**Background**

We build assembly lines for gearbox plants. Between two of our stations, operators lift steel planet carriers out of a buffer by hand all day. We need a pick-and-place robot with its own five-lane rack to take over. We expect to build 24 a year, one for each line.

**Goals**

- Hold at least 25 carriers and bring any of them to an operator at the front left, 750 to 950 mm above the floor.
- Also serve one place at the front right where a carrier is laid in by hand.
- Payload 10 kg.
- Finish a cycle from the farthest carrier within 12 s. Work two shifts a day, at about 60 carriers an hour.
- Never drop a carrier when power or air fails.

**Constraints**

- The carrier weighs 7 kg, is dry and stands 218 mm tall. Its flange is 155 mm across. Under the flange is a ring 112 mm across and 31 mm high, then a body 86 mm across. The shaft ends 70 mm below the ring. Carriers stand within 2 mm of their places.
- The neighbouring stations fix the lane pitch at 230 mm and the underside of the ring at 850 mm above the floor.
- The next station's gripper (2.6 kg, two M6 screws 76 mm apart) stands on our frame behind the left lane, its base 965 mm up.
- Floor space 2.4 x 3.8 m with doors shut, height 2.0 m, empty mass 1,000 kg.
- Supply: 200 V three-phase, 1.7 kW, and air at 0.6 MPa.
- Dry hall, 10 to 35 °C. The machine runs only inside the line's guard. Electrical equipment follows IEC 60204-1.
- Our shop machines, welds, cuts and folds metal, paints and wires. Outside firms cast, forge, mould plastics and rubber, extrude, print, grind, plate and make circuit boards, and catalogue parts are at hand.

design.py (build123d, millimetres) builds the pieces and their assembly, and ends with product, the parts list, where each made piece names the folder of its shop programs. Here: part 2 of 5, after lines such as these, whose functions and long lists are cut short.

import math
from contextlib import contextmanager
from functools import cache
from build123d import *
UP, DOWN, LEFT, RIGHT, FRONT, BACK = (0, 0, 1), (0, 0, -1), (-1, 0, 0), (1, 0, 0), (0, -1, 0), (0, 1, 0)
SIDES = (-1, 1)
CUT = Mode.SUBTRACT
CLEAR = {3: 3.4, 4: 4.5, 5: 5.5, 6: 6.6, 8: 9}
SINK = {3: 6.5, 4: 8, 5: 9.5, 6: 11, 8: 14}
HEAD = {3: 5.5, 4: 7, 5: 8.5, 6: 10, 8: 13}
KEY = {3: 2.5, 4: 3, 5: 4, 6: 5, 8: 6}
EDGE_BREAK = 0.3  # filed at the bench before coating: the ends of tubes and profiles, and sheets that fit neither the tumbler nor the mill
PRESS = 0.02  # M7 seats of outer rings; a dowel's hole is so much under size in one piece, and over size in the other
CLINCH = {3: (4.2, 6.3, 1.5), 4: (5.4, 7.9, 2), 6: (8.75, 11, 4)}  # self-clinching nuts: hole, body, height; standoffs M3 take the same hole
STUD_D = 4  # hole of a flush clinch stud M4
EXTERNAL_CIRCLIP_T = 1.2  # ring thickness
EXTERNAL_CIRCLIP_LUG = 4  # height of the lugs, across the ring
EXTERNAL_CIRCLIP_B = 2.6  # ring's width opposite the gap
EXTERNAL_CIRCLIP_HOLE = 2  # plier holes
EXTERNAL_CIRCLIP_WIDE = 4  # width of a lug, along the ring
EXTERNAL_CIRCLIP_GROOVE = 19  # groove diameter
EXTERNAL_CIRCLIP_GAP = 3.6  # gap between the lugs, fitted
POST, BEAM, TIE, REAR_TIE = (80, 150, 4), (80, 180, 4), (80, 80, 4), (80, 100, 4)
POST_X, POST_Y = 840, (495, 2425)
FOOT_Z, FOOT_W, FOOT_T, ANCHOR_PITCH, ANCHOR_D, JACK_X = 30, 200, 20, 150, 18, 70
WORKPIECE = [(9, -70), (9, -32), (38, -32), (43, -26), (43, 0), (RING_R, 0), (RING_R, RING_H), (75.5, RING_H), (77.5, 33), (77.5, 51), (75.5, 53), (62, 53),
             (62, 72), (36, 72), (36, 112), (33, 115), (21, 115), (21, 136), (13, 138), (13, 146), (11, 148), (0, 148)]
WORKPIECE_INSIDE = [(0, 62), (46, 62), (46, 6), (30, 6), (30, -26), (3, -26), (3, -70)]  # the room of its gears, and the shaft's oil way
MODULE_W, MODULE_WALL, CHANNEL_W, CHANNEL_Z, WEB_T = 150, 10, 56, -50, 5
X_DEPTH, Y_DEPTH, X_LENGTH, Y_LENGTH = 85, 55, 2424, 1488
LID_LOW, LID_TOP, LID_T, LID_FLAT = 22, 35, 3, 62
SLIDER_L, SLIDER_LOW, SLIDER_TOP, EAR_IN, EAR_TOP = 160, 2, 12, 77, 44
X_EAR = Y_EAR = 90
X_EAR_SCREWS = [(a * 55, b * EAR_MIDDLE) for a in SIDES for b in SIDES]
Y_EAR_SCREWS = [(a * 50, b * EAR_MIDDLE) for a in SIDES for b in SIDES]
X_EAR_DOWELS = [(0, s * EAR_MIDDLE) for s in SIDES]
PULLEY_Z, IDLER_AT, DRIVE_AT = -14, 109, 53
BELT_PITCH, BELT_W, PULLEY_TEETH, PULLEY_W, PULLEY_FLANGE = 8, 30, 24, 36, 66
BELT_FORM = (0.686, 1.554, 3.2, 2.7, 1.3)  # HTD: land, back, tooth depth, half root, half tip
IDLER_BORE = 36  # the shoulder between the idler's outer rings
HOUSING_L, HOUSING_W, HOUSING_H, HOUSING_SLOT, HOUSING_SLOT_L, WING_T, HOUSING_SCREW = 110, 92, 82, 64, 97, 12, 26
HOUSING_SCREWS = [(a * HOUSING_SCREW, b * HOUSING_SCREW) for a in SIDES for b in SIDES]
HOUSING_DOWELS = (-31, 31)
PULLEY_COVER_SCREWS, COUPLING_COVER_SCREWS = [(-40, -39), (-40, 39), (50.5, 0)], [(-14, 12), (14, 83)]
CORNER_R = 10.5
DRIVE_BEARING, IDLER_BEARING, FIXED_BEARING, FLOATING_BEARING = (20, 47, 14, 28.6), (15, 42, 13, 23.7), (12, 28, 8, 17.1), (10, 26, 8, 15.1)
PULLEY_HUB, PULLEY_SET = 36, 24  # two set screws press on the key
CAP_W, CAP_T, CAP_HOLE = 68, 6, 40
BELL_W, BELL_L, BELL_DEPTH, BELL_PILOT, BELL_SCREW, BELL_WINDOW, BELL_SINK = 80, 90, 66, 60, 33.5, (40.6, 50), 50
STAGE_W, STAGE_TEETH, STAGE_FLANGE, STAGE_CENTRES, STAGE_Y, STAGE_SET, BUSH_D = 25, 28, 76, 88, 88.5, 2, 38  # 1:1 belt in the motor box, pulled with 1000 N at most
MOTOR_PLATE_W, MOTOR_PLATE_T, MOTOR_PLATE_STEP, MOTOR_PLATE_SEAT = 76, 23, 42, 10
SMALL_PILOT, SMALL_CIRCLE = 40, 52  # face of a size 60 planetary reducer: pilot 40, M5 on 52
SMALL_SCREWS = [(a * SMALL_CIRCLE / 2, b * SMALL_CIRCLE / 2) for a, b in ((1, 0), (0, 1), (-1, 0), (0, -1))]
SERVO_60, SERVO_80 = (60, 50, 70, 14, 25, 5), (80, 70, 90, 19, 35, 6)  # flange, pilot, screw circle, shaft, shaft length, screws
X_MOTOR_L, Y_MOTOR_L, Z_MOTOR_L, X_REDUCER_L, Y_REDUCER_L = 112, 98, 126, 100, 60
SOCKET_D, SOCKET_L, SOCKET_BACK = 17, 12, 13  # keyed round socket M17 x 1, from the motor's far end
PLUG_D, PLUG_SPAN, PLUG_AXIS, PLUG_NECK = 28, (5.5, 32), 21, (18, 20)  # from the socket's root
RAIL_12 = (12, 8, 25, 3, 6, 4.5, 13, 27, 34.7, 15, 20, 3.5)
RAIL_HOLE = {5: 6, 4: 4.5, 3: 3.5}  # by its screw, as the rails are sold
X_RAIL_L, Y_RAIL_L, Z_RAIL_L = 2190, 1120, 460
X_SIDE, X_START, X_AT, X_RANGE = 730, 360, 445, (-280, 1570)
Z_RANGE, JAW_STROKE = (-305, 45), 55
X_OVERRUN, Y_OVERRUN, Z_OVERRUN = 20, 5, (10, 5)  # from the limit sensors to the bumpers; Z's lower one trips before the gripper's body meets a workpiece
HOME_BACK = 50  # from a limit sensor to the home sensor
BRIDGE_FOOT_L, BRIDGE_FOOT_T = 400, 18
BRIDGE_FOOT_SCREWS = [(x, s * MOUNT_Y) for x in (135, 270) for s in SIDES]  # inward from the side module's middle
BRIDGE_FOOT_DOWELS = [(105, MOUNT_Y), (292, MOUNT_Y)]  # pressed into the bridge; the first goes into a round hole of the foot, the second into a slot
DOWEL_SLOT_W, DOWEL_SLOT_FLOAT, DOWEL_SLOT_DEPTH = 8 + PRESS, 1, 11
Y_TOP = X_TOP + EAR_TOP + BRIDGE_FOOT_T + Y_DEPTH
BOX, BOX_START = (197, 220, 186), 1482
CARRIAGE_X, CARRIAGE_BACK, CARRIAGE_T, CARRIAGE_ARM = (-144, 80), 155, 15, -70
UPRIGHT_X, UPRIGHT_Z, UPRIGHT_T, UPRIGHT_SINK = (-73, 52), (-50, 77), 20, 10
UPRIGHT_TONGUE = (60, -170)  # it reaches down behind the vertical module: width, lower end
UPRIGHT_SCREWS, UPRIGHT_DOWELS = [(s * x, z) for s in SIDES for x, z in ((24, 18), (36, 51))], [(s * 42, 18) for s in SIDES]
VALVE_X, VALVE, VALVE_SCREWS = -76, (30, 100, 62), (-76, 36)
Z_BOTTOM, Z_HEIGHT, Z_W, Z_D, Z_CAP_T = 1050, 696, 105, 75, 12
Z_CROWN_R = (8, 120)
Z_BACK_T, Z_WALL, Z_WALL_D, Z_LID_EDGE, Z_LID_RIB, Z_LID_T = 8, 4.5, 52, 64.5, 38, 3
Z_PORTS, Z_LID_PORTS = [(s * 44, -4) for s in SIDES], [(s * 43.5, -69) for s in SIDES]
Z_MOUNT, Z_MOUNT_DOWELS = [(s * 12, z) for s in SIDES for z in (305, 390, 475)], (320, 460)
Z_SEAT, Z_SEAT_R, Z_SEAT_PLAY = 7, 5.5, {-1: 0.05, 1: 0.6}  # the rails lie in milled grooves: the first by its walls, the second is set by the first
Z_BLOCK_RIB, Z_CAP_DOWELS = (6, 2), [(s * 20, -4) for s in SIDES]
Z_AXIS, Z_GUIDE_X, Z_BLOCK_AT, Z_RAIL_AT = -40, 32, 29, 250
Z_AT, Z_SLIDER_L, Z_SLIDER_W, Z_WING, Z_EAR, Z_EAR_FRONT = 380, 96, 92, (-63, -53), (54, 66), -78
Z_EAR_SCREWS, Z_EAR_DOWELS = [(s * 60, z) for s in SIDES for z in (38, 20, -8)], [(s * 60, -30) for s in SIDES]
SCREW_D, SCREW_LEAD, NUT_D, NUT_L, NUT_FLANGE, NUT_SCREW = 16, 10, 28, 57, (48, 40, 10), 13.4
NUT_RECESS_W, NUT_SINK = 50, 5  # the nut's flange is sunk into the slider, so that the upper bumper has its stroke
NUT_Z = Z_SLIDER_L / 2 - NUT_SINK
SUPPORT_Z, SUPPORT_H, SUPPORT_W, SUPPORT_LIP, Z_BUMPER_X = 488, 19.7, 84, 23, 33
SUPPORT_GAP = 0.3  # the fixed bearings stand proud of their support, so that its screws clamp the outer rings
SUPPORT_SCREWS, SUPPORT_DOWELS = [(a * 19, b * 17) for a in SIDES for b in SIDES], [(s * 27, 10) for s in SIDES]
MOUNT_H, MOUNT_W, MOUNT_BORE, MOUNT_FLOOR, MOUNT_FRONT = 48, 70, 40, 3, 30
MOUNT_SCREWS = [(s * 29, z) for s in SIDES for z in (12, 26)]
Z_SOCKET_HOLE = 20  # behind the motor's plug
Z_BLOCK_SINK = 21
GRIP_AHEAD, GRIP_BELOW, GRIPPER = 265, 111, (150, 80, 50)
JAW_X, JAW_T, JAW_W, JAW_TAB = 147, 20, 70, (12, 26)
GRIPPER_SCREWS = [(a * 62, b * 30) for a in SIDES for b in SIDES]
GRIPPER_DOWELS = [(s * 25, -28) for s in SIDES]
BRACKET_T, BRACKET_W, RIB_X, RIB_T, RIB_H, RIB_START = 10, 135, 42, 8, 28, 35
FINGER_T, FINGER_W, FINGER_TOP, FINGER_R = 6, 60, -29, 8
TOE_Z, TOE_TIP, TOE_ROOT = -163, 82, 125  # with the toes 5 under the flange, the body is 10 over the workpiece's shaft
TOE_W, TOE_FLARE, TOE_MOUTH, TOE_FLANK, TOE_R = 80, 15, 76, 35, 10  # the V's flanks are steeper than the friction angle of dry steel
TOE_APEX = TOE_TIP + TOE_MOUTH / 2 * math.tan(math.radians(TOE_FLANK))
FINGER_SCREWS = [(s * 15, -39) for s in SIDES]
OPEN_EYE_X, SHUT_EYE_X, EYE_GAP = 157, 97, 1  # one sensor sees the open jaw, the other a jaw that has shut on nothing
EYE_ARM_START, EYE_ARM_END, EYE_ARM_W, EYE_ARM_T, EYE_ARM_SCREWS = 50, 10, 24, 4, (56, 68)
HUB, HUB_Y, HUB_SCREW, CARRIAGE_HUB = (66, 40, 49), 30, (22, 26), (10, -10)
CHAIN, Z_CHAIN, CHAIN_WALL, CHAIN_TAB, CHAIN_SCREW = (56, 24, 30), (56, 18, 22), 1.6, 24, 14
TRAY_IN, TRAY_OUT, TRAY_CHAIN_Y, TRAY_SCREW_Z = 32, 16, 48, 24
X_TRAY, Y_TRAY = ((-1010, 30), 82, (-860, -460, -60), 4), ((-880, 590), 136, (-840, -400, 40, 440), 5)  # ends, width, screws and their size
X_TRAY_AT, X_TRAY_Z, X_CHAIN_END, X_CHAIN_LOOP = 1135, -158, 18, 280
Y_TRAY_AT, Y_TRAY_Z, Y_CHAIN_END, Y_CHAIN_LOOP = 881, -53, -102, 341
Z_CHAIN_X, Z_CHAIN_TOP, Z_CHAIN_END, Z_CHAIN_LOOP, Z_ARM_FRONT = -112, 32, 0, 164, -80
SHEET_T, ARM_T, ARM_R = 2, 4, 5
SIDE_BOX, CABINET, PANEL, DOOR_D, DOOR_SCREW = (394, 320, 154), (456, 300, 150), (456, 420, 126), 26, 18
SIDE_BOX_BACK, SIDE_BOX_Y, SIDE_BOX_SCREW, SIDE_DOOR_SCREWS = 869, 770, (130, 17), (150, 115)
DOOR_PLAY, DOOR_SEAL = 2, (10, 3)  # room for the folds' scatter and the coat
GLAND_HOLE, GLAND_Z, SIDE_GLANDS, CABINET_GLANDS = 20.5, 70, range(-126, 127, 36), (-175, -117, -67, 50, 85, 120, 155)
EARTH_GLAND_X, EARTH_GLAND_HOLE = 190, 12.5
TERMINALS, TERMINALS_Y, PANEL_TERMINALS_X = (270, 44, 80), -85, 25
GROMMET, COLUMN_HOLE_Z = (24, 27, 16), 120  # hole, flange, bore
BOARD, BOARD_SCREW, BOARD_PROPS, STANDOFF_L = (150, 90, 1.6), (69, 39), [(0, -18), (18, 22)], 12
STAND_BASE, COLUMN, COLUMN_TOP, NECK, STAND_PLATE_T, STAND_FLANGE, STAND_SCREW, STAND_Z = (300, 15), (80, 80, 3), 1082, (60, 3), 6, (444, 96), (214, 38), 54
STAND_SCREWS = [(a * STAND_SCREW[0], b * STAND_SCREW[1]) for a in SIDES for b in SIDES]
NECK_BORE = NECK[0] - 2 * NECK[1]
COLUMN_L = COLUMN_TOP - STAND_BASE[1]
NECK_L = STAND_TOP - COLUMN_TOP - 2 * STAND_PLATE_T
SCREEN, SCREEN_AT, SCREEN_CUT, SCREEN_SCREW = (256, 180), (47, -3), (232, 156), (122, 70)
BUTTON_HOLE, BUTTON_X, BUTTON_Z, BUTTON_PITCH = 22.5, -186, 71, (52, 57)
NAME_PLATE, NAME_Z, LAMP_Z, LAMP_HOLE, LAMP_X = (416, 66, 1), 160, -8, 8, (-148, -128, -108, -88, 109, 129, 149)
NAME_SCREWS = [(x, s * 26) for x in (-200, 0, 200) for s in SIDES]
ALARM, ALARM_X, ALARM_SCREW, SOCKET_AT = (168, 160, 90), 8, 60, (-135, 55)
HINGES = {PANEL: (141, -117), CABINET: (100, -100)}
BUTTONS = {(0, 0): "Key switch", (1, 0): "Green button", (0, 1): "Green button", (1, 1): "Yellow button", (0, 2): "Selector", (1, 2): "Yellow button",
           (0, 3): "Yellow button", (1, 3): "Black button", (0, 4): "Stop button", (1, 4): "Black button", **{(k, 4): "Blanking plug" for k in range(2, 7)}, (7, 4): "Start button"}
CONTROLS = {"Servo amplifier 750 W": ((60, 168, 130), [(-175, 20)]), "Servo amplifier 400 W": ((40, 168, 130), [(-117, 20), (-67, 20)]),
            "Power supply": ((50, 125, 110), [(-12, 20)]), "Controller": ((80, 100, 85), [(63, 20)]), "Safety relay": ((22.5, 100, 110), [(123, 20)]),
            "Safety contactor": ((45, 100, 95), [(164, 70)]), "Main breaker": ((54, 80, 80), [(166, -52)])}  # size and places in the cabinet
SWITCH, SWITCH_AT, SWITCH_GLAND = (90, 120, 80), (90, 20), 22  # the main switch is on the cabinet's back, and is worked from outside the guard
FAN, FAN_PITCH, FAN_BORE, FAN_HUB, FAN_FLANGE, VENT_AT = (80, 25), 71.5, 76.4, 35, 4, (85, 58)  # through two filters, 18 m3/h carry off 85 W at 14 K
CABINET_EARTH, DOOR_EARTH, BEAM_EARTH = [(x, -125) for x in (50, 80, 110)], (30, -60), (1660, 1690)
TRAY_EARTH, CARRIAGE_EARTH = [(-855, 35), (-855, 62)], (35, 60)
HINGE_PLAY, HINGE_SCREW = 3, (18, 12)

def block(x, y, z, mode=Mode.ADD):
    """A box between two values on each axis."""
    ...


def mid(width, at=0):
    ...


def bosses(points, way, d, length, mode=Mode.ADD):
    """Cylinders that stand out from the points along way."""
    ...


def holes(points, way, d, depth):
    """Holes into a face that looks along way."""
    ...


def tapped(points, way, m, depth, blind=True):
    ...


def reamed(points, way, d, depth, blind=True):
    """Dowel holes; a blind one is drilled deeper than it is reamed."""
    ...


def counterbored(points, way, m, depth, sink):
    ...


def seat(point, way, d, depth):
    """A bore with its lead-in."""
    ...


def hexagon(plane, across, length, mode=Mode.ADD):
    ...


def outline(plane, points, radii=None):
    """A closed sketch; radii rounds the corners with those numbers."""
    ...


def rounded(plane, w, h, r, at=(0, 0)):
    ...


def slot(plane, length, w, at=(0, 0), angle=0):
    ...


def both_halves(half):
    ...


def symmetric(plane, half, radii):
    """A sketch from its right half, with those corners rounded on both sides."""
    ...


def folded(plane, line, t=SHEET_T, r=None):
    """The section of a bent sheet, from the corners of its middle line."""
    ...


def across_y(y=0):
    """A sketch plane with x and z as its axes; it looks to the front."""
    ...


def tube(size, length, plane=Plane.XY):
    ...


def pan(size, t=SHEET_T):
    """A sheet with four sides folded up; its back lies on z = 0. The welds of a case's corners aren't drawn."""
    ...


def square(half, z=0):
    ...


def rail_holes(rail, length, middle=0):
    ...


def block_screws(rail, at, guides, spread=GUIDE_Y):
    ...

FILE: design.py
def make_coupling_housing():
    with BuildPart() as bell:
        block(mid(BELL_W), (0, BELL_L), mid(BELL_W))
        holes([(0, BELL_L, 0)], BACK, CAP_HOLE, BELL_L)
        seat((0, BELL_L, 0), BACK, BELL_PILOT, BELL_DEPTH)
        extrude(rounded(Plane.XY, *BELL_WINDOW, 5.5, (0, 52)), BELL_W / 2, mode=CUT)
        counterbored([(x, BELL_L, z) for x, z in HOUSING_SCREWS], BACK, 5, BELL_L, BELL_SINK)
        reamed([(x, 0, 0) for x in HOUSING_DOWELS], FRONT, 5 + PRESS, 7)
        tapped([(x, BELL_L, z) for x, z, _ in square(BELL_SCREW)], BACK, 6, 12)
        tapped([(x, y, BELL_W / 2) for x, y in COUPLING_COVER_SCREWS], UP, 4, 7)
    return bell.part


def make_coupling_cover():
    with BuildPart() as cover:
        extrude(rounded(Plane.XY, BELL_PILOT, BELL_L - 2, 2, (0, BELL_L / 2)), SHEET_T)
        holes([(x, y, SHEET_T) for x, y in COUPLING_COVER_SCREWS], UP, CLEAR[4], SHEET_T)
    return cover.part


BOX_TOP = BOX[2] - Y_DEPTH - PULLEY_Z  # over the pulley's middle


# The reducer slides in upright slots, which sets the belt: width, length between centres, place across
STAGE_SLOTS = [(SMALL_PILOT + 0.1, 2 * STAGE_SET, 0), (CLEAR[5], SMALL_CIRCLE + 2 * STAGE_SET, 0), *((CLEAR[5], 2 * STAGE_SET, s * SMALL_CIRCLE / 2) for s in SIDES)]


def make_motor_plate():
    t, top = MOTOR_PLATE_T, BOX_TOP - SHEET_T
    with BuildPart() as plate:
        block(mid(MOTOR_PLATE_W), (0, t), (2 - HOUSING_H / 2, top))
        block(mid(MOTOR_PLATE_W), (0, t - MOTOR_PLATE_SEAT), (MOTOR_PLATE_STEP, top), CUT)
        holes([(0, t, 0)], BACK, CAP_HOLE, t)
        for w, length, x in STAGE_SLOTS:
            extrude(slot(across_y(t), length + w, w, (x, STAGE_CENTRES), 90), MOTOR_PLATE_SEAT, mode=CUT)
        counterbored([(x, t, z) for x, z in HOUSING_SCREWS], BACK, 5, t, 9)
        reamed([(x, 0, 0) for x in HOUSING_DOWELS], FRONT, 5 + PRESS, 7)
        tapped([(s * 25, t - MOTOR_PLATE_SEAT / 2, top) for s in SIDES], UP, 4, 9)
    return plate.part


BOX_X = BOX_START + BOX[0] / 2 - Y_LENGTH - DRIVE_AT  # the box's middle, from the pulley's
BOX_SCREWS = [(s * 25, HOUSING_W / 2 + MOTOR_PLATE_T - MOTOR_PLATE_SEAT / 2) for s in SIDES]


def make_motor_box():
    """Top, front and inner side, built upside down; the module passes through a notch."""
    (w, d, h), t = BOX, SHEET_T
    with BuildPart() as box:
        add(pan(BOX))
        block((w / 2 - 2 * t, w / 2), mid(d), (0, h), CUT)
        block(mid(w), (-d / 2, 2 * t - d / 2), (0, h), CUT)
        holes([(w / 2 - 2 * t, 2 * t - d / 2, t)], UP, 2 * t, t)  # room for the wall's bend
        block((-w / 2, t - w / 2), mid(MODULE_W + 6), (h - Y_DEPTH - LID_TOP - 2, h), CUT)
        holes([(x - BOX_X, -y, 0) for x, y in BOX_SCREWS], DOWN, CLEAR[4], t)
    return box.part


def make_motor_box_wall():
    """Back and outer side; a box this deep is welded from two sheets. The motor's cable comes in from below."""
    (w, d, h), t = BOX, SHEET_T
    x, y = w / 2 - 1.5 * t, 1.5 * t - d / 2
    with BuildPart() as wall:
        extrude(folded(Plane.XY, [(-w / 2, y), (x, y), (x, d / 2)]), h, dir=UP)
    return wall.part


def make_bridge_foot():
    t = BRIDGE_FOOT_T
    with BuildPart() as foot:
        block((-X_EAR, BRIDGE_FOOT_L - X_EAR), mid(SLIDER_L), (0, t))
        counterbored([(y, x, t) for x, y in X_EAR_SCREWS], UP, 6, t, 7)
        holes([(x, y, t) for x, y in BRIDGE_FOOT_SCREWS], UP, CLEAR[6], t)
        reamed([(y, x, t) for x, y in X_EAR_DOWELS], UP, 8 + PRESS, t, blind=False)
        reamed([(*BRIDGE_FOOT_DOWELS[0], t)], UP, 8 + PRESS, t, blind=False)
        extrude(slot(Plane.XY.offset(t), DOWEL_SLOT_W + 2 * DOWEL_SLOT_FLOAT, DOWEL_SLOT_W, BRIDGE_FOOT_DOWELS[1]), -DOWEL_SLOT_DEPTH, mode=CUT)
    return foot.part


# Carriage and chain ways

Y_CHAIN_Y = MODULE_W / 2 + TRAY_CHAIN_Y
X_CHAIN_Y = POST_X + BEAM[0] / 2 - X_SIDE + TRAY_CHAIN_Y


def hub_screws(x, y):
    return [(x + s * HUB_SCREW[0], y + HUB_SCREW[1]) for s in SIDES]


def make_carriage_plate():
    (left, right), top = CARRIAGE_X, EAR_TOP + CARRIAGE_T
    rim = [(left, -Y_EAR), (right, -Y_EAR), (right, Y_EAR), (CARRIAGE_ARM, Y_EAR), (CARRIAGE_ARM, CARRIAGE_BACK), (left, CARRIAGE_BACK)]
    with BuildPart() as plate:
        extrude(outline(Plane.XY.offset(EAR_TOP), rim, {3: CORNER_R}), CARRIAGE_T, dir=UP)
        tapped([(*p, top) for p in (*hub_screws(*CARRIAGE_HUB), CARRIAGE_EARTH)], UP, 4, CARRIAGE_T, blind=False)
        holes([(x, y, top) for x, y in Y_EAR_SCREWS], UP, CLEAR[6], CARRIAGE_T)
        tapped([(Y_CHAIN_END, Y_CHAIN_Y + s * CHAIN_SCREW, top) for s in SIDES] + [(VALVE_X, y, top) for y in VALVE_SCREWS], UP, 4, CARRIAGE_T, blind=False)
        tapped([(x, -Y_EAR, z) for x, z in UPRIGHT_SCREWS if z > EAR_TOP], FRONT, 6, 13)
        tapped([(Z_CHAIN_X + s * 22, -Y_EAR, EAR_TOP + CARRIAGE_T / 2) for s in SIDES], FRONT, 4, 9)
    return plate.part


def make_upright_plate():
    front, (left, right), (low, top), (w, end) = -Y_EAR - UPRIGHT_T, UPRIGHT_X, UPRIGHT_Z, UPRIGHT_TONGUE
    rim = [(left, top), (left, low), (-w / 2, low), (-w / 2, end), (w / 2, end), (w / 2, low), (right, low), (right, top)]
    with BuildPart() as plate:
        extrude(outline(across_y(-Y_EAR), rim, {2: CORNER_R, 5: CORNER_R}), UPRIGHT_T, dir=FRONT)
        counterbored([(x, front, z) for x, z in UPRIGHT_SCREWS], FRONT, 6, UPRIGHT_T, UPRIGHT_SINK)
        tapped([(x, front, Z_BOTTOM + z - Y_TOP) for x, z in Z_MOUNT], FRONT, 6, UPRIGHT_T, blind=False)
        reamed([(x, front, z) for x, z in UPRIGHT_DOWELS], FRONT, 8 + PRESS, UPRIGHT_T, blind=False)
        reamed([(0, front, Z_BOTTOM + z - Y_TOP) for z in Z_MOUNT_DOWELS], FRONT, 8 - PRESS, UPRIGHT_T, blind=False)
    return plate.part


def chain_tray(ends, width, screws, m, studs=()):
    """From the chain's fixed end."""
    t = SHEET_T
    with BuildPart() as tray:
        extrude(folded(Plane.YZ.offset(ends[0]), [(t / 2, TRAY_IN), (t / 2, t / 2), (width - t / 2, t / 2), (width - t / 2, TRAY_OUT)]), ends[1] - ends[0], dir=RIGHT)
        cut = tray.edges().filter_by(lambda edge: abs(edge.length - t) > 0.01)
        lips = cut.filter_by(Axis.X).filter_by_position(Axis.Z, TRAY_OUT, TRAY_IN)
        chamfer([*lips, *cut.group_by(Axis.X)[0], *cut.group_by(Axis.X)[-1]], EDGE_BREAK)
        holes([(x, t, TRAY_SCREW_Z) for x in screws], BACK, CLEAR[m], t)
        holes([(0, TRAY_CHAIN_Y + s * CHAIN_SCREW, t) for s in SIDES], UP, CLINCH[4][0], t)
        for x, y in studs:
            holes([(x, y, t)], UP, STUD_D, t)
    return tray.part


def make_x_chain_tray():
    return chain_tray(*X_TRAY)


def make_y_chain_tray():
    """It also carries the cables along the bridge."""
    return chain_tray(*Y_TRAY, TRAY_EARTH)


def make_x_chain_arm():
    t = ARM_T
    with BuildPart() as arm:
        extrude(folded(Plane.YZ, [(X_EAR + t / 2, 10), (X_EAR + t / 2, EAR_TOP - t / 2), (X_CHAIN_Y + 32, EAR_TOP - t / 2)], t, ARM_R), 35, both=True)
        holes([(s * 20, X_EAR + t, 22) for s in SIDES], BACK, CLEAR[5], t)
        tapped([(X_CHAIN_END, X_CHAIN_Y + s * CHAIN_SCREW, EAR_TOP) for s in SIDES], UP, 4, t, blind=False)
    return arm.part


def make_z_chain_plate():
    t = ARM_T
    with BuildPart() as plate:
        extrude(rounded(across_y(-Y_EAR), 60, 48, 2, (Z_CHAIN_X, 39)), t)
        holes([(Z_CHAIN_X + s * 22, -Y_EAR - t, EAR_TOP + CARRIAGE_T / 2) for s in SIDES], FRONT, CLEAR[4], t)
        tapped([(Z_CHAIN_X + s * CHAIN_SCREW, -Y_EAR - t, Z_CHAIN_TOP) for s in SIDES], FRONT, 4, t, blind=False)
    return plate.part


def make_z_chain_arm():
    t, x = ARM_T, -Z_EAR[1] - ARM_T / 2
    with BuildPart() as arm:
        extrude(folded(Plane.XY.offset(-26), [(x, -48), (x, Z_ARM_FRONT + t / 2), (Z_CHAIN_X - 30, Z_ARM_FRONT + t / 2)], t, ARM_R), 52, dir=UP)
        holes([(x - t / 2, sum(Z_WING) / 2, s * 14) for s in SIDES], LEFT, CLEAR[4], t)
        tapped([(Z_CHAIN_X + s * CHAIN_SCREW, Z_ARM_FRONT, Z_CHAIN_END) for s in SIDES], FRONT, 4, t, blind=False)
    return arm.part


# Vertical module

Z_CROWN = [(Z_W / 2, 2 - Z_D), (Z_W / 2 - 22, -Z_D)]  # a round corner, then a long blend into the front
Z_SWEEP = [Z_AT + end + s * Z_SLIDER_L / 2 for end, s in zip(Z_RANGE, SIDES)]
Z_SENSORS = (Z_SWEEP[0] + Z_OVERRUN[0], Z_SWEEP[1] - Z_OVERRUN[1] - HOME_BACK, Z_SWEEP[1] - Z_OVERRUN[1])
MOUNT_Z = SUPPORT_Z + SUPPORT_H + SUPPORT_GAP
Z_SOCKET_AT = MOUNT_Z + MOUNT_H + Z_MOTOR_L - SOCKET_BACK
Z_GROOVE_L, Z_GROOVES = Z_RAIL_L + 2 * Z_SEAT_R + 1, [(s * Z_GUIDE_X, RAIL_12[0] + Z_SEAT_PLAY[s]) for s in SIDES]


def z_body_section(z=0):
    w = Z_W / 2
    half = [(w, 0), (w, -14), (w - 1.5, -15), (w - 1.5, -21), (w, -22), (w, -Z_WALL_D), (w - Z_WALL, -Z_WALL_D), (w - Z_WALL, -Z_BACK_T)]
    return symmetric(Plane.XY.offset(z), half, {0: 3, 7: 1})


def z_lid_section(z=0):
    half = [(Z_LID_RIB - 4, Z_LID_T - Z_D), (Z_LID_RIB, -Z_LID_EDGE - 4), (Z_LID_RIB, -Z_LID_EDGE), (Z_W / 2, -Z_LID_EDGE), *Z_CROWN]
    return symmetric(Plane.XY.offset(z), half, dict(enumerate(Z_CROWN_R, 4)))


def make_z_body():
    low, top = Z_CAP_T, Z_HEIGHT - Z_CAP_T
    with BuildPart() as body:
        extrude(z_body_section(low), top - low, dir=UP)
        for x, w in Z_GROOVES:
            extrude(rounded(across_y(-Z_SEAT), w, Z_GROOVE_L, Z_SEAT_R, (x, Z_RAIL_AT)), Z_BACK_T - Z_SEAT, mode=CUT)
        tapped([(s * Z_GUIDE_X, -Z_BACK_T, z) for s in SIDES for z in rail_holes(RAIL_12, Z_RAIL_L, Z_RAIL_AT)], FRONT, 3, Z_BACK_T, blind=False)
        tapped([(x, -Z_BACK_T, MOUNT_Z + z) for x, z in MOUNT_SCREWS], FRONT, 5, Z_BACK_T, blind=False)
        holes([(x, -Z_BACK_T, z) for x, z in Z_MOUNT], FRONT, CLEAR[6], Z_BACK_T)
        reamed([(0, -Z_BACK_T, z) for z in Z_MOUNT_DOWELS], FRONT, 8 + PRESS, Z_BACK_T, blind=False)
        reamed([(x, y, low) for x, y in Z_CAP_DOWELS], DOWN, 4 - PRESS, 6)
        tapped([(Z_W / 2, 7 - Z_WALL_D, z) for z in Z_SENSORS], RIGHT, 3, Z_WALL, blind=False)
        for z, way in ((low, DOWN), (top, UP)):
            tapped([(x, y, z) for x, y in Z_PORTS], way, 4, 11)
    return body.part


def make_z_lid():
    low, top = Z_CAP_T, Z_HEIGHT - Z_CAP_T
    with BuildPart() as lid:
        extrude(z_lid_section(low), top - low, dir=UP)
        holes([(0, -Z_D, Z_SOCKET_AT)], FRONT, Z_SOCKET_HOLE, Z_LID_T)
        for z, way in ((low, DOWN), (top, UP)):
            tapped([(x, y, z) for x, y in Z_LID_PORTS], way, 4, 11)
    return lid.part


def z_cap(outside, way):
    with BuildPart() as cap:
        extrude(symmetric(Plane.XY, [(Z_W / 2, 0), *Z_CROWN], dict(enumerate((3, *Z_CROWN_R)))), Z_CAP_T, dir=UP)
        holes([(x, y, outside) for x, y in Z_PORTS + Z_LID_PORTS], way, CLEAR[4], Z_CAP_T)
    return cap.part


def make_z_top_cap():
    return z_cap(Z_CAP_T, UP)


def make_z_bottom_cap():
    with BuildPart() as cap:
        add(z_cap(0, DOWN))
        seat((0, Z_AXIS, Z_CAP_T), UP, FLOATING_BEARING[1], Z_CAP_T - 2)
        tapped([(Z_BUMPER_X, Z_AXIS, Z_CAP_T)], UP, 4, Z_CAP_T, blind=False)
        reamed([(x, y, Z_CAP_T) for x, y in Z_CAP_DOWELS], UP, 4 + PRESS, 6)
    return cap.part


def make_z_slider():
    """The first rail's blocks lie against the rib on its back."""
    back, inside = -Z_SEAT - RAIL_12[6], RAIL_12[7] / 2 - Z_GUIDE_X
    half = [(Z_SLIDER_W / 2, back), (Z_SLIDER_W / 2, Z_WING[1]), (Z_EAR[1], Z_WING[1]), (Z_EAR[1], Z_EAR_FRONT), (Z_EAR[0], Z_EAR_FRONT), (Z_EAR[0], Z_WING[0])]
    with BuildPart() as piece:
        extrude(outline(Plane.XY, both_halves(half)), Z_SLIDER_L / 2, both=True)
        block((inside, inside + Z_BLOCK_RIB[0]), (back, back + Z_BLOCK_RIB[1]), mid(Z_SLIDER_L))
        holes([(0, Z_AXIS, Z_SLIDER_L / 2)], UP, SCREW_D + 4, Z_SLIDER_L)
        block(mid(NUT_RECESS_W), (Z_WING[0], back + Z_BLOCK_RIB[1]), (NUT_Z, Z_SLIDER_L / 2), CUT)
        seat((0, Z_AXIS, NUT_Z), UP, NUT_D, NUT_L - NUT_FLANGE[2] + 1)
        tapped([(x, Z_AXIS + y, NUT_Z) for x, y, _ in square(NUT_SCREW)], UP, 5, 12)
        counterbored([(x, Z_WING[0], z) for z, x in block_screws(RAIL_12, Z_BLOCK_AT, SIDES, Z_GUIDE_X)], FRONT, 3, back - Z_WING[0], Z_BLOCK_SINK)
        tapped([(x, Z_EAR_FRONT, z) for x, z in Z_EAR_SCREWS], FRONT, 5, 12)
        reamed([(x, Z_EAR_FRONT, z) for x, z in Z_EAR_DOWELS], FRONT, 5 - PRESS, 7)
        tapped([(-Z_EAR[1], sum(Z_WING) / 2, s * 14) for s in SIDES], LEFT, 4, 8)
    return piece.part


def make_fixed_support():
    with BuildPart() as support:
        block(mid(SUPPORT_W), (-Z_LID_EDGE + 1 - Z_AXIS, -Z_BACK_T - Z_AXIS), (0, SUPPORT_H))
        holes([(0, 0, SUPPORT_H)], UP, SUPPORT_LIP, SUPPORT_H)
        seat((0, 0, SUPPORT_H), UP, FIXED_BEARING[1] - PRESS, 2 * FIXED_BEARING[2] - SUPPORT_GAP)
        counterbored([(x, y, 0) for x, y in SUPPORT_SCREWS], DOWN, 4, SUPPORT_H, 8)
        tapped([(Z_BUMPER_X, 0, 0)], DOWN, 4, 10)
        reamed([(x, y, SUPPORT_H) for x, y in SUPPORT_DOWELS], UP, 4 - PRESS, 6)
    return support.part


def make_motor_mount():
    """Its floor clamps the outer rings of the fixed bearings."""
    depth = MOUNT_FRONT - Z_BACK_T - Z_AXIS
    with BuildPart() as mount:
        block(mid(MOUNT_W), (-MOUNT_FRONT, depth - MOUNT_FRONT), (0, MOUNT_H))
        holes([(0, 0, MOUNT_H)], UP, SUPPORT_LIP, MOUNT_H)
        holes([(0, 0, MOUNT_H)], UP, MOUNT_BORE, MOUNT_H - MOUNT_FLOOR)
        seat((0, 0, MOUNT_H), UP, SERVO_60[1], 4)
        extrude(rounded(Plane.XZ, 28, 30, 5.5, (0, 25)), MOUNT_FRONT, mode=CUT)  # the key reaches the coupling
        tapped(square(SERVO_60[2] / 2 / math.sqrt(2), MOUNT_H), UP, 5, 10)
        tapped([(x, y, 0) for x, y in SUPPORT_SCREWS], DOWN, 4, 9)
        reamed([(x, y, 0) for x, y in SUPPORT_DOWELS], DOWN, 4 + PRESS, 6)
        counterbored([(x, -MOUNT_FRONT, z) for x, z in MOUNT_SCREWS], FRONT, 5, depth, depth - 43)
    return mount.part


# Gripper bracket and fingers, from the middle of the gripper's body

SHELF_Z = GRIPPER[2] / 2
BRACKET_BACK = GRIP_AHEAD + Z_EAR_FRONT
BRACKET_FRONT = BRACKET_BACK - BRACKET_T


def make_bracket_back():
    with BuildPart() as plate:
        block(mid(BRACKET_W), (BRACKET_FRONT, BRACKET_BACK), (SHELF_Z, GRIP_BELOW + Z_SLIDER_L / 2))
        holes([(x, BRACKET_FRONT, GRIP_BELOW + z) for x, z in Z_EAR_SCREWS], FRONT, CLEAR[5], BRACKET_T)
        reamed([(x, BRACKET_FRONT, GRIP_BELOW + z) for x, z in Z_EAR_DOWELS], FRONT, 5 + PRESS, BRACKET_T, blind=False)
    return plate.part


def make_bracket_shelf():
    w, d, _ = GRIPPER
    top = SHELF_Z + BRACKET_T
    with BuildPart() as shelf:
        extrude(outline(Plane.XY.offset(SHELF_Z), both_halves([(w / 2, -d / 2), (w / 2, d / 2), (RIB_X + 14, d / 2 + 20), (RIB_X + 14, BRACKET_FRONT)])), BRACKET_T, dir=UP)
        extrude(rounded(Plane.XY.offset(SHELF_Z), 50, 90, 10, (0, 115)), BRACKET_T, mode=CUT)  # lightening
        holes([(x, y, top) for x, y in GRIPPER_SCREWS], UP, CLEAR[6], BRACKET_T)
        reamed([(x, y, top) for x, y in GRIPPER_DOWELS], UP, 5 - PRESS, BRACKET_T, blind=False)
        tapped([(*p, top) for p in hub_screws(0, HUB_Y)] + [(s * x, 0, top) for s in SIDES for x in EYE_ARM_SCREWS], UP, 4, BRACKET_T, blind=False)
    return shelf.part


def make_bracket_rib():
    low, front = SHELF_Z + BRACKET_T, RIB_START - GRIPPER[1] / 2
    with BuildPart() as rib:
        extrude(outline(Plane.YZ, [(front, low), (BRACKET_FRONT, low), (BRACKET_FRONT, low + RIB_H), (front + 8, low + RIB_H), (front, low + RIB_H - 8)]), RIB_T / 2, both=True)
    return rib.part


def make_finger():
    """The toe reaches under the flange; its V centres the ring below it."""
    t, x = FINGER_T, JAW_X - FINGER_T / 2
    prong = [(JAW_X + t, FINGER_W / 2), (TOE_ROOT, FINGER_W / 2), (TOE_ROOT - TOE_FLARE, TOE_W / 2), (TOE_TIP, TOE_W / 2), (TOE_TIP, TOE_MOUTH / 2)]
    with BuildPart() as finger:
        extrude(folded(Plane.XZ, [(x, FINGER_TOP), (x, TOE_Z + t / 2), (TOE_TIP - t, TOE_Z + t / 2)], t, FINGER_R), TOE_W, both=True)
        extrude(outline(Plane.XY, [*prong, (TOE_APEX, 0), *((a, -b) for a, b in prong[::-1])], {5: TOE_R}), t - TOE_Z, dir=DOWN, mode=Mode.INTERSECT)
        holes([(JAW_X, y, z) for y, z in FINGER_SCREWS], RIGHT, CLEAR[6], t)
    return finger.part


def sensor_arm(at):
    """The sensor is set along its slot."""
    with BuildPart() as arm:
        block((EYE_ARM_START, at + EYE_ARM_END), mid(EYE_ARM_W), (0, EYE_ARM_T))
        extrude(slot(Plane.XY, 12, 8.5, (at, 0)), EYE_ARM_T, mode=CUT)
        holes([(x, 0, EYE_ARM_T) for x in EYE_ARM_SCREWS], UP, CLEAR[4], EYE_ARM_T)
    return arm.part


def make_open_sensor_arm():
    return sensor_arm(OPEN_EYE_X)


def make_shut_sensor_arm():
    return sensor_arm(SHUT_EYE_X)


# Cabinets: the back lies on z = 0, y is up

def door_screws(size):
    """A door hangs on hinges at its right side, and is screwed shut at its left."""
    return [(-size[0] / 2, b * (size[1] / 2 - 50), size[2] + 2 * SHEET_T - DOOR_SCREW) for b in SIDES]


def hinge_depth(size):
    """The pins lie at the edge of the door's rim, so that it swings clear of the case."""
    return size[2] + 2 * SHEET_T - DOOR_D


def hinge_screws(size, x, leaf):
    """Leaf -1 lies on the case, leaf 1 on the door."""
    return [(size[0] / 2 + x, y + s * HINGE_SCREW[0], hinge_depth(size) + leaf * HINGE_SCREW[1]) for y in HINGES[size] for s in SIDES]


def cabinet_case(size, glands=(), stand=False):
    with BuildPart() as case:
        add(pan(size))
        if glands:
            holes([(x, -size[1] / 2, GLAND_Z) for x in glands], FRONT, GLAND_HOLE, SHEET_T)
        if stand:
            holes(door_screws(size), LEFT, CLINCH[4][0], SHEET_T)
            holes(hinge_screws(size, 0, -1), RIGHT, CLINCH[4][0], SHEET_T)
            holes([(x, -size[1] / 2, STAND_Z + z) for x, z in STAND_SCREWS], FRONT, CLINCH[6][0], SHEET_T)
            holes([(0, -size[1] / 2, STAND_Z)], FRONT, NECK_BORE, SHEET_T)
    return case.part


def cabinet_door(size):
    """Its face lies on z = 0, and its rim goes over the case, with play above, below and on the side of the hinges."""
    w, h, _ = size
    with BuildPart() as door:
        with Locations((-HINGE_PLAY / 2, 0, 0)):
            add(pan((w + 2 * SHEET_T + HINGE_PLAY, h + 2 * SHEET_T + DOOR_PLAY, DOOR_D)))
        holes([(-x, y, DOOR_SCREW) for x, y, _ in door_screws(size)], LEFT, CLEAR[4], SHEET_T)
        holes([(-x, y, DOOR_D - HINGE_SCREW[1]) for x, y, _ in hinge_screws(size, HINGE_PLAY, 1)], RIGHT, CLINCH[4][0], SHEET_T)
    return door.part


BOARD_SCREWS = [(a * BOARD_SCREW[0], b * BOARD_SCREW[1]) for a in SIDES for b in SIDES] + BOARD_PROPS
TERMINAL_SCREWS = [(s * (TERMINALS[0] / 2 + 7), TERMINALS_Y) for s in SIDES]

SIDE_BOX_SCREWS = [(a * SIDE_BOX_SCREW[0], SIDE_BOX[1] / 2, SIDE_BOX_BACK - POST_X + b * SIDE_BOX_SCREW[1]) for a in SIDES for b in SIDES]


def side_door_screws(inset, z):
    """In the box's floor and in its left wall, with the way to the outside."""
    (w, h, _), (x, y) = SIDE_BOX, SIDE_DOOR_SCREWS
    return {FRONT: [(s * x, inset - h / 2, z) for s in SIDES], LEFT: [(inset - w / 2, s * y, z) for s in SIDES]}


def make_side_box():
    with BuildPart() as box:
        add(cabinet_case(SIDE_BOX, SIDE_GLANDS))
        holes(SIDE_BOX_SCREWS, BACK, CLEAR[4], SHEET_T)
        for way, points in side_door_screws(0, SIDE_BOX[2] - DOOR_SCREW).items():
            holes(points, way, CLEAR[4], SHEET_T)
        holes([(x, y, SHEET_T) for x, y in BOARD_SCREWS], UP, CLINCH[3][0], SHEET_T)
        holes([(x, y, SHEET_T) for x, y in TERMINAL_SCREWS], UP, STUD_D, SHEET_T)
    return box.part


def make_side_door():
    """It sits inside the box, flush with the rim, and has its play on the two sides without screws. Seen from inside, left and right change places."""
    w, h = (size - 2 * SHEET_T - DOOR_PLAY for size in SIDE_BOX[:2])
    with BuildPart() as door:
        with Locations((DOOR_PLAY / 2, -DOOR_PLAY / 2, 0)):
            add(pan((w, h, DOOR_D)))
        for way, points in zip((FRONT, RIGHT), side_door_screws(SHEET_T, DOOR_SCREW).values()):
            holes([(-x, y, z) for x, y, z in points], way, CLINCH[4][0], SHEET_T)
    return door.part


CONTROL_STUDS = {piece: [(x, y + s * (size[1] / 2 + 7)) for x, y in places for s in SIDES] for piece, (size, places) in CONTROLS.items()}
CABINET_STUDS = sum(CONTROL_STUDS.values(), CABINET_EARTH)
SWITCH_STUDS = [(SWITCH_AT[0], SWITCH_AT[1] + s * (SWITCH[1] / 2 + 7)) for s in SIDES]
VENTS = {s: Plane((s * CABINET[0] / 2, s * VENT_AT[0], VENT_AT[1]), x_dir=BACK, z_dir=(s, 0, 0)) for s in SIDES}


def make_cabinet():
    with BuildPart() as box:
        add(cabinet_case(CABINET, CABINET_GLANDS, stand=True))
        holes([(x, y, SHEET_T) for x, y in CABINET_STUDS + SWITCH_STUDS], UP, STUD_D, SHEET_T)
        holes([(EARTH_GLAND_X, -CABINET[1] / 2, GLAND_Z)], FRONT, EARTH_GLAND_HOLE, SHEET_T)
        for wall in VENTS.values():  # air comes in through a filter low on the left, and the fan blows it out through another high on the right
            holes([wall.from_local_coords(p) for p in square(FAN_PITCH / 2)], wall.z_dir, CLEAR[4], SHEET_T)
            for k in range(6):
                extrude(slot(wall, 70, 5, ((k - 2.5) * 10, 0), 90), -SHEET_T, mode=CUT)
    return box.part


def make_cabinet_door():
    with BuildPart() as door:
        add(cabinet_door(CABINET))
        holes([(-DOOR_EARTH[0], DOOR_EARTH[1], SHEET_T)], UP, STUD_D, SHEET_T)
    return door.part


def make_panel_case():
    w, h, _ = PANEL
    with BuildPart() as box:
        add(cabinet_case(PANEL, stand=True))
        holes([(ALARM_X + s * ALARM_SCREW, h / 2, STAND_Z) for s in SIDES], BACK, CLEAR[5], SHEET_T)
        holes([(ALARM_X, h / 2, STAND_Z)], BACK, 16, SHEET_T)
        holes([(w / 2, SOCKET_AT[0] + s * 35, SOCKET_AT[1]) for s in SIDES], RIGHT, CLEAR[4], SHEET_T)
        holes([(w / 2, *SOCKET_AT)], RIGHT, 16, SHEET_T)
        holes([(PANEL_TERMINALS_X + x, y, SHEET_T) for x, y in TERMINAL_SCREWS], UP, STUD_D, SHEET_T)
    return box.part


def button_at(column, row):
    return BUTTON_X + column * BUTTON_PITCH[0], BUTTON_Z - row * BUTTON_PITCH[1]


SCREEN_SCREWS = [(a * SCREEN_SCREW[0], b * SCREEN_SCREW[1]) for a in SIDES for b in SIDES]


def make_panel_door():
    """Seen from inside, so left and right change places."""
    with BuildPart() as door:
        add(cabinet_door(PANEL))
        extrude(rounded(Plane.XY, *SCREEN_CUT, 2, (-SCREEN_AT[0], SCREEN_AT[1])), SHEET_T, mode=CUT)
        holes([(x - SCREEN_AT[0], y + SCREEN_AT[1], 0) for x, y in SCREEN_SCREWS], DOWN, CLEAR[4], SHEET_T)
        holes([(-x, y, 0) for x, y in (button_at(*spot) for spot in BUTTONS)], DOWN, BUTTON_HOLE, SHEET_T)
        holes([(-x, NAME_Z + LAMP_Z, 0) for x in LAMP_X], DOWN, LAMP_HOLE + 0.3, SHEET_T)
        holes([(x, NAME_Z + y, 0) for x, y in NAME_SCREWS], DOWN, CLINCH[3][0], SHEET_T)
    return door.part


def make_name_plate():
    w, h, t = NAME_PLATE
    with BuildPart() as plate:
        extrude(rounded(Plane.XY, w, h, 1), t)
        holes([(x, LAMP_Z, t) for x in LAMP_X], UP, LAMP_HOLE + 0.3, t)
        holes([(x, y, t) for x, y in NAME_SCREWS], UP, CLEAR[3], t)
    return plate.part


def make_stand_base():
    w, t = STAND_BASE
    with BuildPart() as base:
        extrude(rounded(Plane.XY, w, w, 15), t)
        holes(square(w / 2 - 30, t), UP, ANCHOR_D, t)  # M16 anchors
    return base.part


def make_column():
    with BuildPart() as column:
        add(tube(COLUMN, COLUMN_L))
        holes([(0, COLUMN[1] / 2, COLUMN_HOLE_Z)], BACK, GROMMET[0], COLUMN[2])  # way for a cable
    return column.part


def make_column_cap():
    with BuildPart() as cap:
        extrude(rounded(Plane.XY, COLUMN[0], COLUMN[1], 2 * COLUMN[2]), STAND_PLATE_T)
        holes([(0, 0, STAND_PLATE_T)], UP, NECK_BORE - 4, STAND_PLATE_T)
    return cap.part


def make_neck():
    with BuildPart() as neck:
        with BuildSketch():
            Circle(NECK[0] / 2)
            Circle(NECK_BORE / 2, mode=CUT)
        extrude(amount=NECK_L)
    return neck.part


def make_stand_flange():
    """It reaches to the case's side walls, which take a push on the door."""
    t = STAND_PLATE_T
    with BuildPart() as flange:
        extrude(rounded(Plane.XY, *STAND_FLANGE, 8), t)
        holes([(0, 0, t)], UP, NECK_BORE - 4, t)
        holes([(x, STAND_Z - GLAND_Z, t) for x in (*CABINET_GLANDS, EARTH_GLAND_X)], UP, 31, t)
        holes([(x, y, t) for x, y in STAND_SCREWS], UP, CLEAR[6], t)
    return flange.part


def make_terminal_board():
    w, h, t = BOARD
    with BuildPart() as board:
        Box(w, h, t, align=(Align.CENTER, Align.CENTER, Align.MIN))
        holes([(x, y, t) for x, y in BOARD_SCREWS], UP, 3.2, t)
    return board.part


# Standard parts

@cache
def cap_screw(m, length):
    with BuildPart() as screw:
        bosses([(0, 0, 0)], UP, HEAD[m], m)
        bosses([(0, 0, 0)], DOWN, m, length)
        hexagon(Plane.XY.offset(m), KEY[m], -0.55 * m, CUT)
    return screw.part


@cache
def button_screw(m, length):
    with BuildPart() as screw:
        with BuildSketch(Plane.XZ):
            with BuildLine():
                Polyline((0.4 * m, 0.55 * m), (0, 0.55 * m), (0, -length), (m / 2, -length), (m / 2, 0), (0.95 * m, 0), (0.95 * m, 0.08 * m))
                RadiusArc((0.95 * m, 0.08 * m), (0.4 * m, 0.55 * m), -m)
            make_face()
        revolve(axis=Axis.Z)
        hexagon(Plane.XY.offset(0.55 * m), 0.6 * m, -0.33 * m, CUT)
    return screw.part


@cache
def set_screw(m, length):
    with BuildPart() as screw:
        bosses([(0, 0, 0)], DOWN, m, length)
        hexagon(Plane.XY, m / 2, -m / 2, CUT)
    return screw.part


def flange_screw(m, length):
    with BuildPart() as screw:
        add(button_screw(m, length))
        bosses([(0, 0, 0)], UP, {5: 11.8, 6: 13.6}[m], 0.2 * m)
    return screw.part


def dowel_pin(d, length):
    r, end = d / 2, d / 10
    return turned([(0, 0), (r - end, 0), (r, end), (r, length - end), (r - end, length), (0, length)])


def clinch_nut(m):
    hole, body, height = CLINCH[m]
    return turned([(m / 2, -0.9), (hole / 2, -0.9), (hole / 2, 0), (body / 2, 0), (body / 2, height), (m / 2, height)])


def make_clinch_stud():
    r = STUD_D / 2
    return turned([(0, 0), (r, 0), (r, 9.5), (r - 0.45, 10), (0, 10)])


def nut(d, across, height):
    with BuildPart() as piece:
        hexagon(Plane.XY, across, height)
        holes([(0, 0, height)], UP, d, height)
    return piece.part


def ring(bore, d, height):
    with BuildPart() as piece:
        bosses([(0, 0, 0)], UP, d, height)
        holes([(0, 0, height)], UP, bore, height)
    return piece.part


def turned(profile):
    with BuildPart() as piece:
        revolve(outline(Plane.XZ, profile), Axis.Z)
    return piece.part


def inner_ring(bearing):
    bore, _, width, shoulder = bearing
    return turned([(bore / 2, 0), (shoulder / 2, 0), (shoulder / 2, width / 3), (shoulder / 2 + 1, width / 2), (shoulder / 2, width * 2 / 3), (shoulder / 2, width), (bore / 2, width)])


def outer_ring(bearing):
    """With its balls and seals."""
    _, d, width, shoulder = bearing
    r, lip = shoulder / 2 + 0.04, d / 2 - (d - shoulder) / 5
    return turned([(r, 0.3), (lip, 0.3), (lip, 0), (d / 2, 0), (d / 2, width), (lip, width), (lip, width - 0.3), (r, width - 0.3), (r, width * 2 / 3), (r + 1, width / 2), (r, width / 3)])


def make_external_circlip_ring():
    inner = EXTERNAL_CIRCLIP_GROOVE / 2  # it sits on the groove's floor
    across = EXTERNAL_CIRCLIP_GAP / 2 + EXTERNAL_CIRCLIP_WIDE / 2  # from the middle to a plier hole
    with BuildPart() as ring:
        with BuildSketch() as flat:
            with Locations((0, 0.2 * EXTERNAL_CIRCLIP_B)):
                Circle(inner + 0.8 * EXTERNAL_CIRCLIP_B)  # off centre: the ring thins towards its lugs
            with Locations((-across, -0.6 * inner), (across, -0.6 * inner)):
                Rectangle(EXTERNAL_CIRCLIP_WIDE, inner + EXTERNAL_CIRCLIP_LUG, align=(Align.CENTER, Align.MAX))
            Circle(inner + EXTERNAL_CIRCLIP_LUG, mode=Mode.INTERSECT)
            Circle(inner, mode=Mode.SUBTRACT)
            Rectangle(EXTERNAL_CIRCLIP_GAP, inner + 2 * EXTERNAL_CIRCLIP_LUG, align=(Align.CENTER, Align.MAX), mode=Mode.SUBTRACT)
            fillet(flat.vertices(), 0.15 * EXTERNAL_CIRCLIP_B)
            down = math.sqrt((inner + EXTERNAL_CIRCLIP_LUG - EXTERNAL_CIRCLIP_HOLE) ** 2 - across**2)
            with Locations((-across, -down), (across, -down)):
                Circle(EXTERNAL_CIRCLIP_HOLE / 2, mode=Mode.SUBTRACT)  # for the pliers
        extrude(amount=EXTERNAL_CIRCLIP_T)
    return ring.part


def parallel_key(w, length):
    with BuildPart() as key:
        extrude(slot(Plane.XY, length, w, angle=90), w)
    return key.part


def make_levelling_foot():
    return turned([(0, 0), (40, 0), (40, 5), (14, 12), (8, 12), (8, 70), (0, 70)])


def bumper(d, length, m, stud):
    return turned([(0, -stud), (m / 2, -stud), (m / 2, 0), (d / 2, 0), (d / 2, length - 1), (d / 2 - 1, length), (0, length)])


def make_gland_plug():
    return turned([(0, -9), (10, -9), (10, 0), (12, 0), (12, 4), (0, 4)])


def cable_gland(d, across, bore):
    r = across / 2 - 0.5
    with BuildPart() as gland:
        hexagon(Plane.XY, across, 6)
        add(turned([(0, -9), (d / 2, -9), (d / 2, 6), (r, 6), (r, 20), (across / 3, 26), (0, 26)]))
        holes([(0, 0, 26)], UP, bore, 35)
    return gland.part


def grommet(size, wall):
    hole, flange, bore = (d / 2 for d in size)
    lip = hole / 4
    return turned([(bore, lip), (flange, lip), (flange, 0), (hole, 0), (hole, -wall), (hole + 1, -wall), (hole, -wall - lip), (bore, -wall - lip)])


def make_workpiece():
    return turned(WORKPIECE + WORKPIECE_INSIDE)


# Guides, belts and drives as sold

def rail_section(rail, play=0):
    w, h = rail[0] / 2 + play, rail[1]
    waist = w - rail[0] * 0.13
    return outline(Plane.YZ, both_halves([(w, -play), (w, h * 0.45), (waist, h * 0.58), (waist, h * 0.68), (w, h * 0.8), (w, h + play)]))


def profile_rail(rail, length):
    with BuildPart() as bar:
        extrude(rail_section(rail), length / 2, both=True)
        points = [(x, 0, rail[1]) for x in rail_holes(rail, length)]
        holes(points, UP, RAIL_HOLE[rail[3]], rail[1])
        holes(points, UP, rail[4], rail[5])
    return bar.part


def ball_block(rail):
    m, _, _, h, w, length, along, across, deep = rail[3:]
    with BuildPart() as piece:
        block(mid(length * 0.65), mid(w), (4, h))
        block(mid(length), mid(w - 1), (4, h - 1))  # return caps with their wipers
        extrude(rail_section(rail, 0.05), length, both=True, mode=CUT)
        tapped([(a * along / 2, b * across / 2, h) for a in SIDES for b in SIDES], UP, m, deep, blind=False)
    return piece.part


def timing_belt(width, teeth, centres):
    """Round two equal pulleys, the second along +x."""
    land, back, depth, root, tip = BELT_FORM
    r = teeth * BELT_PITCH / (2 * math.pi)
    half = centres + math.pi * r

    def point(s, h):  # s along the pitch line from the top of the first pulley, h outside it
        run, s = divmod(s % (2 * half), half)
        side, turn = 1 - 2 * run, max(0, s - centres) / r
        return centres / 2 + side * (min(s, centres) - centres / 2 + (r + h) * math.sin(turn)), side * (r + h) * math.cos(turn)

    inside = [point(k * BELT_PITCH + s, -land - h) for k in range(round(2 * half / BELT_PITCH)) for s, h in ((-root, 0), (-tip, depth), (tip, depth), (root, 0))]
    rim = slot(across_y(-width / 2), centres + 2 * (r + back), 2 * (r + back), (centres / 2, 0))
    with BuildPart() as belt:
        extrude(Face(rim.wire(), [Wire.make_polygon([(x, -width / 2, z) for x, z in inside])]), width, dir=BACK)
    return belt.part


def toothed_wheel(teeth, width, flange):
    land, _, depth, root, tip = BELT_FORM
    r = teeth * BELT_PITCH / (2 * math.pi)
    groove = ((-root - 0.15, 0.05), (-tip - 0.2, depth + 0.15), (tip + 0.2, depth + 0.15), (root + 0.15, 0.05))
    turns = [(math.pi / 2 + (k * BELT_PITCH + s) / r, r - land - h) for k in range(teeth) for s, h in groove]
    with BuildPart() as wheel:
        extrude(outline(Plane.XZ, [(q * math.cos(t), q * math.sin(t)) for t, q in turns]), width / 2, both=True)
        for s in SIDES:
            holes([(0, s * width / 2, 0)], (0, s, 0), flange, 2)
            bosses([(0, s * width / 2, 0)], (0, -s, 0), flange, 2)
    return wheel.part


PULLEY_SET_SCREWS = [(0, s * PULLEY_SET, PULLEY_HUB / 2) for s in SIDES]


def make_drive_pulley():
    with BuildPart() as pulley:
        add(toothed_wheel(PULLEY_TEETH, PULLEY_W, PULLEY_FLANGE))
        bosses([(0, 2 - HOUSING_SLOT / 2, 0)], BACK, PULLEY_HUB, HOUSING_SLOT - 4)
        bosses([(0, -HOUSING_SLOT / 2, 0)], BACK, 28, HOUSING_SLOT)
        holes([(0, HOUSING_SLOT / 2, 0)], BACK, 20.03, HOUSING_SLOT)
        block(mid(6.02), mid(HOUSING_SLOT), (0, 12.8), CUT)
        holes(PULLEY_SET_SCREWS, UP, 5, PULLEY_HUB / 2)
    return pulley.part


def make_idler_pulley():
    with BuildPart() as pulley:
        add(toothed_wheel(PULLEY_TEETH, PULLEY_W, PULLEY_FLANGE))
        holes([(0, PULLEY_W / 2, 0)], BACK, IDLER_BORE, PULLEY_W)
        for s in SIDES:
            seat((0, s * PULLEY_W / 2, 0), (0, s, 0), IDLER_BEARING[1] - PRESS, IDLER_BEARING[2])
    return pulley.part


def stage_pulley(bore, key):
    """Two screws draw its slit taper bush tight on the shaft; the keyway looks along +x. Through four holes a key reaches the reducer's screws."""
    w = STAGE_W + 6
    with BuildPart() as pulley:
        add(toothed_wheel(STAGE_TEETH, w, STAGE_FLANGE))
        holes([(0, w / 2, 0)], BACK, bore, w)
        block((0, (bore + key) / 2 - 0.2), mid(w), mid(key + 0.02), CUT)
        block((-BUSH_D / 2, 0), mid(w), mid(1.5), CUT)
        holes([(x, w / 2, z) for x, z, _ in square(BUSH_D / 2 / math.sqrt(2))[::3]], BACK, 6, 3)
        holes([(x, w / 2, z) for x, z in SMALL_SCREWS], BACK, 6, w)
    return pulley.part


def motor_screws(face):
    return square(face[2] / 2 / math.sqrt(2))


def servo_case(face, length):
    """Its flange lies on z = 0; encoder, and brake if it has one, are at the far end."""
    w, pilot, _, shaft, _, m = face
    with BuildPart() as case:
        extrude(rounded(Plane.XY, w, w, 3), 24 - length)
        for x, y, _ in motor_screws(face):  # the corners are cut back for the screws
            block((x - math.copysign(m, x), x * 2), (y - math.copysign(m, y), y * 2), (-8, -length), CUT)
        bosses([(0, 0, 24 - length)], DOWN, w - 16, 24)
        block((0, w / 2), mid(20), (2 - length, 24 - length))
        bosses([(w / 2, 0, SOCKET_BACK - length)], RIGHT, SOCKET_D, SOCKET_L)
        holes([(w / 2 + SOCKET_L, 0, SOCKET_BACK - length)], RIGHT, 12, 8)
        block((w / 2, w / 2 + SOCKET_L), (4.5, 7), mid(2, SOCKET_BACK - length))  # the socket's key
        bosses([(0, 0, 0)], UP, pilot, 3)
        holes(motor_screws(face), UP, CLEAR[m], 8)
        holes([(0, 0, 3)], UP, shaft + 0.06, length - 18)
        holes([(0, 0, -12)], UP, w / 2 + 1, 50)
    return case.part


def servo_rotor(face, length):
    w, _, _, shaft, out, _ = face
    with BuildPart() as rotor:
        bosses([(0, 0, out)], DOWN, shaft, out + length - 22)
        bosses([(0, 0, -12.1)], DOWN, w / 2, 49.8)
    return rotor.part


def make_motor_plug():
    """From the root of its socket; the cable leaves along +x."""
    r, (start, end) = PLUG_D / 2, PLUG_SPAN
    with BuildPart() as plug:
        add(turned([(SOCKET_D / 2, start), (r, start), (r, end - 4), (r - 4, end), (0, end), (0, SOCKET_L), (SOCKET_D / 2, SOCKET_L)]))
        bosses([(0, 0, PLUG_AXIS)], RIGHT, *PLUG_NECK)
    return plug.part


def clamp_hub(z, bore, d, length, m):
    """The slit, and the hole of the screw across it."""
    block((0, d), mid(1.5), mid(length, z), CUT)
    x = clamp_screw_x(bore, m)
    holes([(x, d / 2, z)], BACK, SINK[m] - 0.5, d / 2 - m)
    holes([(x, m, z)], BACK, CLEAR[m], m)
    holes([(x, 0, z)], BACK, m, d / 2)


def clamp_screw_x(bore, m):
    return bore / 2 + m + 0.5


def coupling(d, length, bores, m, keys=()):
    """Two slit hubs and the flexing element between them; the keyways look along +y."""
    hub = length / 2 - 2
    with BuildPart() as piece:
        bosses([(0, 0, 0)], UP, d, length)
        add(Pos(0, 0, hub) * ring(d - 6, d + 2, 4), mode=CUT)
        holes([(0, 0, 0)], DOWN, bores[0], length / 2)
        holes([(0, 0, length)], UP, bores[1], length / 2 + 2.5)
        for z in (hub / 2, length - hub / 2):
            clamp_hub(z, bores[1], d, hub, m)
        for bore, w, end in zip(bores, keys, (0, length)):
            block(mid(w + 0.02), (0, (bore + w) / 2 - 0.2), (end, length / 2), CUT)
    return piece.part


def reducer_case(face, length, pilot, shaft):
    """Its output face lies on z = 0, and the motor's on z = -length."""
    w, motor_pilot, _, motor_shaft, out, m = face
    with BuildPart() as case:
        bosses([(0, 0, 0)], DOWN, w, length)
        extrude(rounded(Plane.XY.offset(-length), w, w, 3), 24)
        bosses([(0, 0, 0)], UP, pilot, 3)
        if face == SERVO_80:
            extrude(rounded(Plane.XY, w, w, 3), -10)
            holes(square(BELL_SCREW), UP, CLEAR[6], 10)
        else:
            tapped([(x, y, 0) for x, y in SMALL_SCREWS], UP, 5, 10, blind=False)
        holes([(0, 0, 3)], UP, shaft + 0.06, 20)
        holes([(0, 0, -12)], UP, w - 16, length - out - 19)  # room of the planets
        holes([(0, 0, -length)], DOWN, motor_shaft + 8.06, out + 8)
        holes([(0, 0, -length)], DOWN, motor_shaft + 25, 22)
        holes([(0, 0, -length)], DOWN, motor_pilot, 4)
        tapped([(x, y, -length) for x, y, _ in motor_screws(face)], DOWN, m, 14, blind=False)
        holes([(clamp_screw_x(motor_shaft, 4), w / 2, 13 - length)], BACK, 8.5, w / 2)
    return case.part


def reducer_input(face, length):
    _, _, _, shaft, out, _ = face
    with BuildPart() as hub:
        bosses([(0, 0, 5 - length)], UP, shaft + 20, 16.9)
        bosses([(0, 0, 5 - length)], UP, shaft + 8, out + 2.1)
        bosses([(0, 0, out + 7.1 - length)], UP, shaft + 12, 3)
        bosses([(0, 0, 5 - length)], UP, 10, length - 23.5)  # sun
        holes([(0, 0, 5 - length)], DOWN, shaft, out - 4)
        clamp_hub(13 - length, shaft, shaft + 20, 16, 4)
    return hub.part


def reducer_output(face, shaft, out, key):
    with BuildPart() as carrier:
        bosses([(0, 0, out)], DOWN, shaft, out + 13)
        bosses([(0, 0, -12.1)], DOWN, face[0] - 17, 5.9)
        block((0, (shaft + key) / 2 - 0.5), mid(key), (10, out - 2))
    return carrier.part


def make_ball_screw():
    """Its shoulder for the fixed bearings lies on z = 0; the thread is drawn plain."""
    low = Z_CAP_T - MOUNT_Z + 2 * FIXED_BEARING[2]
    return turned([(0, low - 9), (5, low - 9), (5, low), (SCREW_D / 2, low), (SCREW_D / 2, 0), (6, 0), (6, 25), (5, 25), (5, 38), (0, 38)])


def make_ball_nut():
    d, flats, t = NUT_FLANGE
    with BuildPart() as piece:
        with BuildSketch():
            Circle(d / 2)
            Rectangle(d, flats, mode=Mode.INTERSECT)
        extrude(amount=t)
        bosses([(0, 0, 0)], DOWN, NUT_D, NUT_L - t)
        holes([(0, 0, t)], UP, SCREW_D + 0.06, NUT_L)
        holes(square(NUT_SCREW, t), UP, CLEAR[5], t)
    return piece.part


def make_lock_nut():
    with BuildPart() as piece:
        hexagon(Plane.XY.offset(1), 17, 7)
        bosses([(0, 0, 0)], UP, 16.5, 1)
        holes([(0, 0, 8)], UP, 12, 8)
    return piece.part
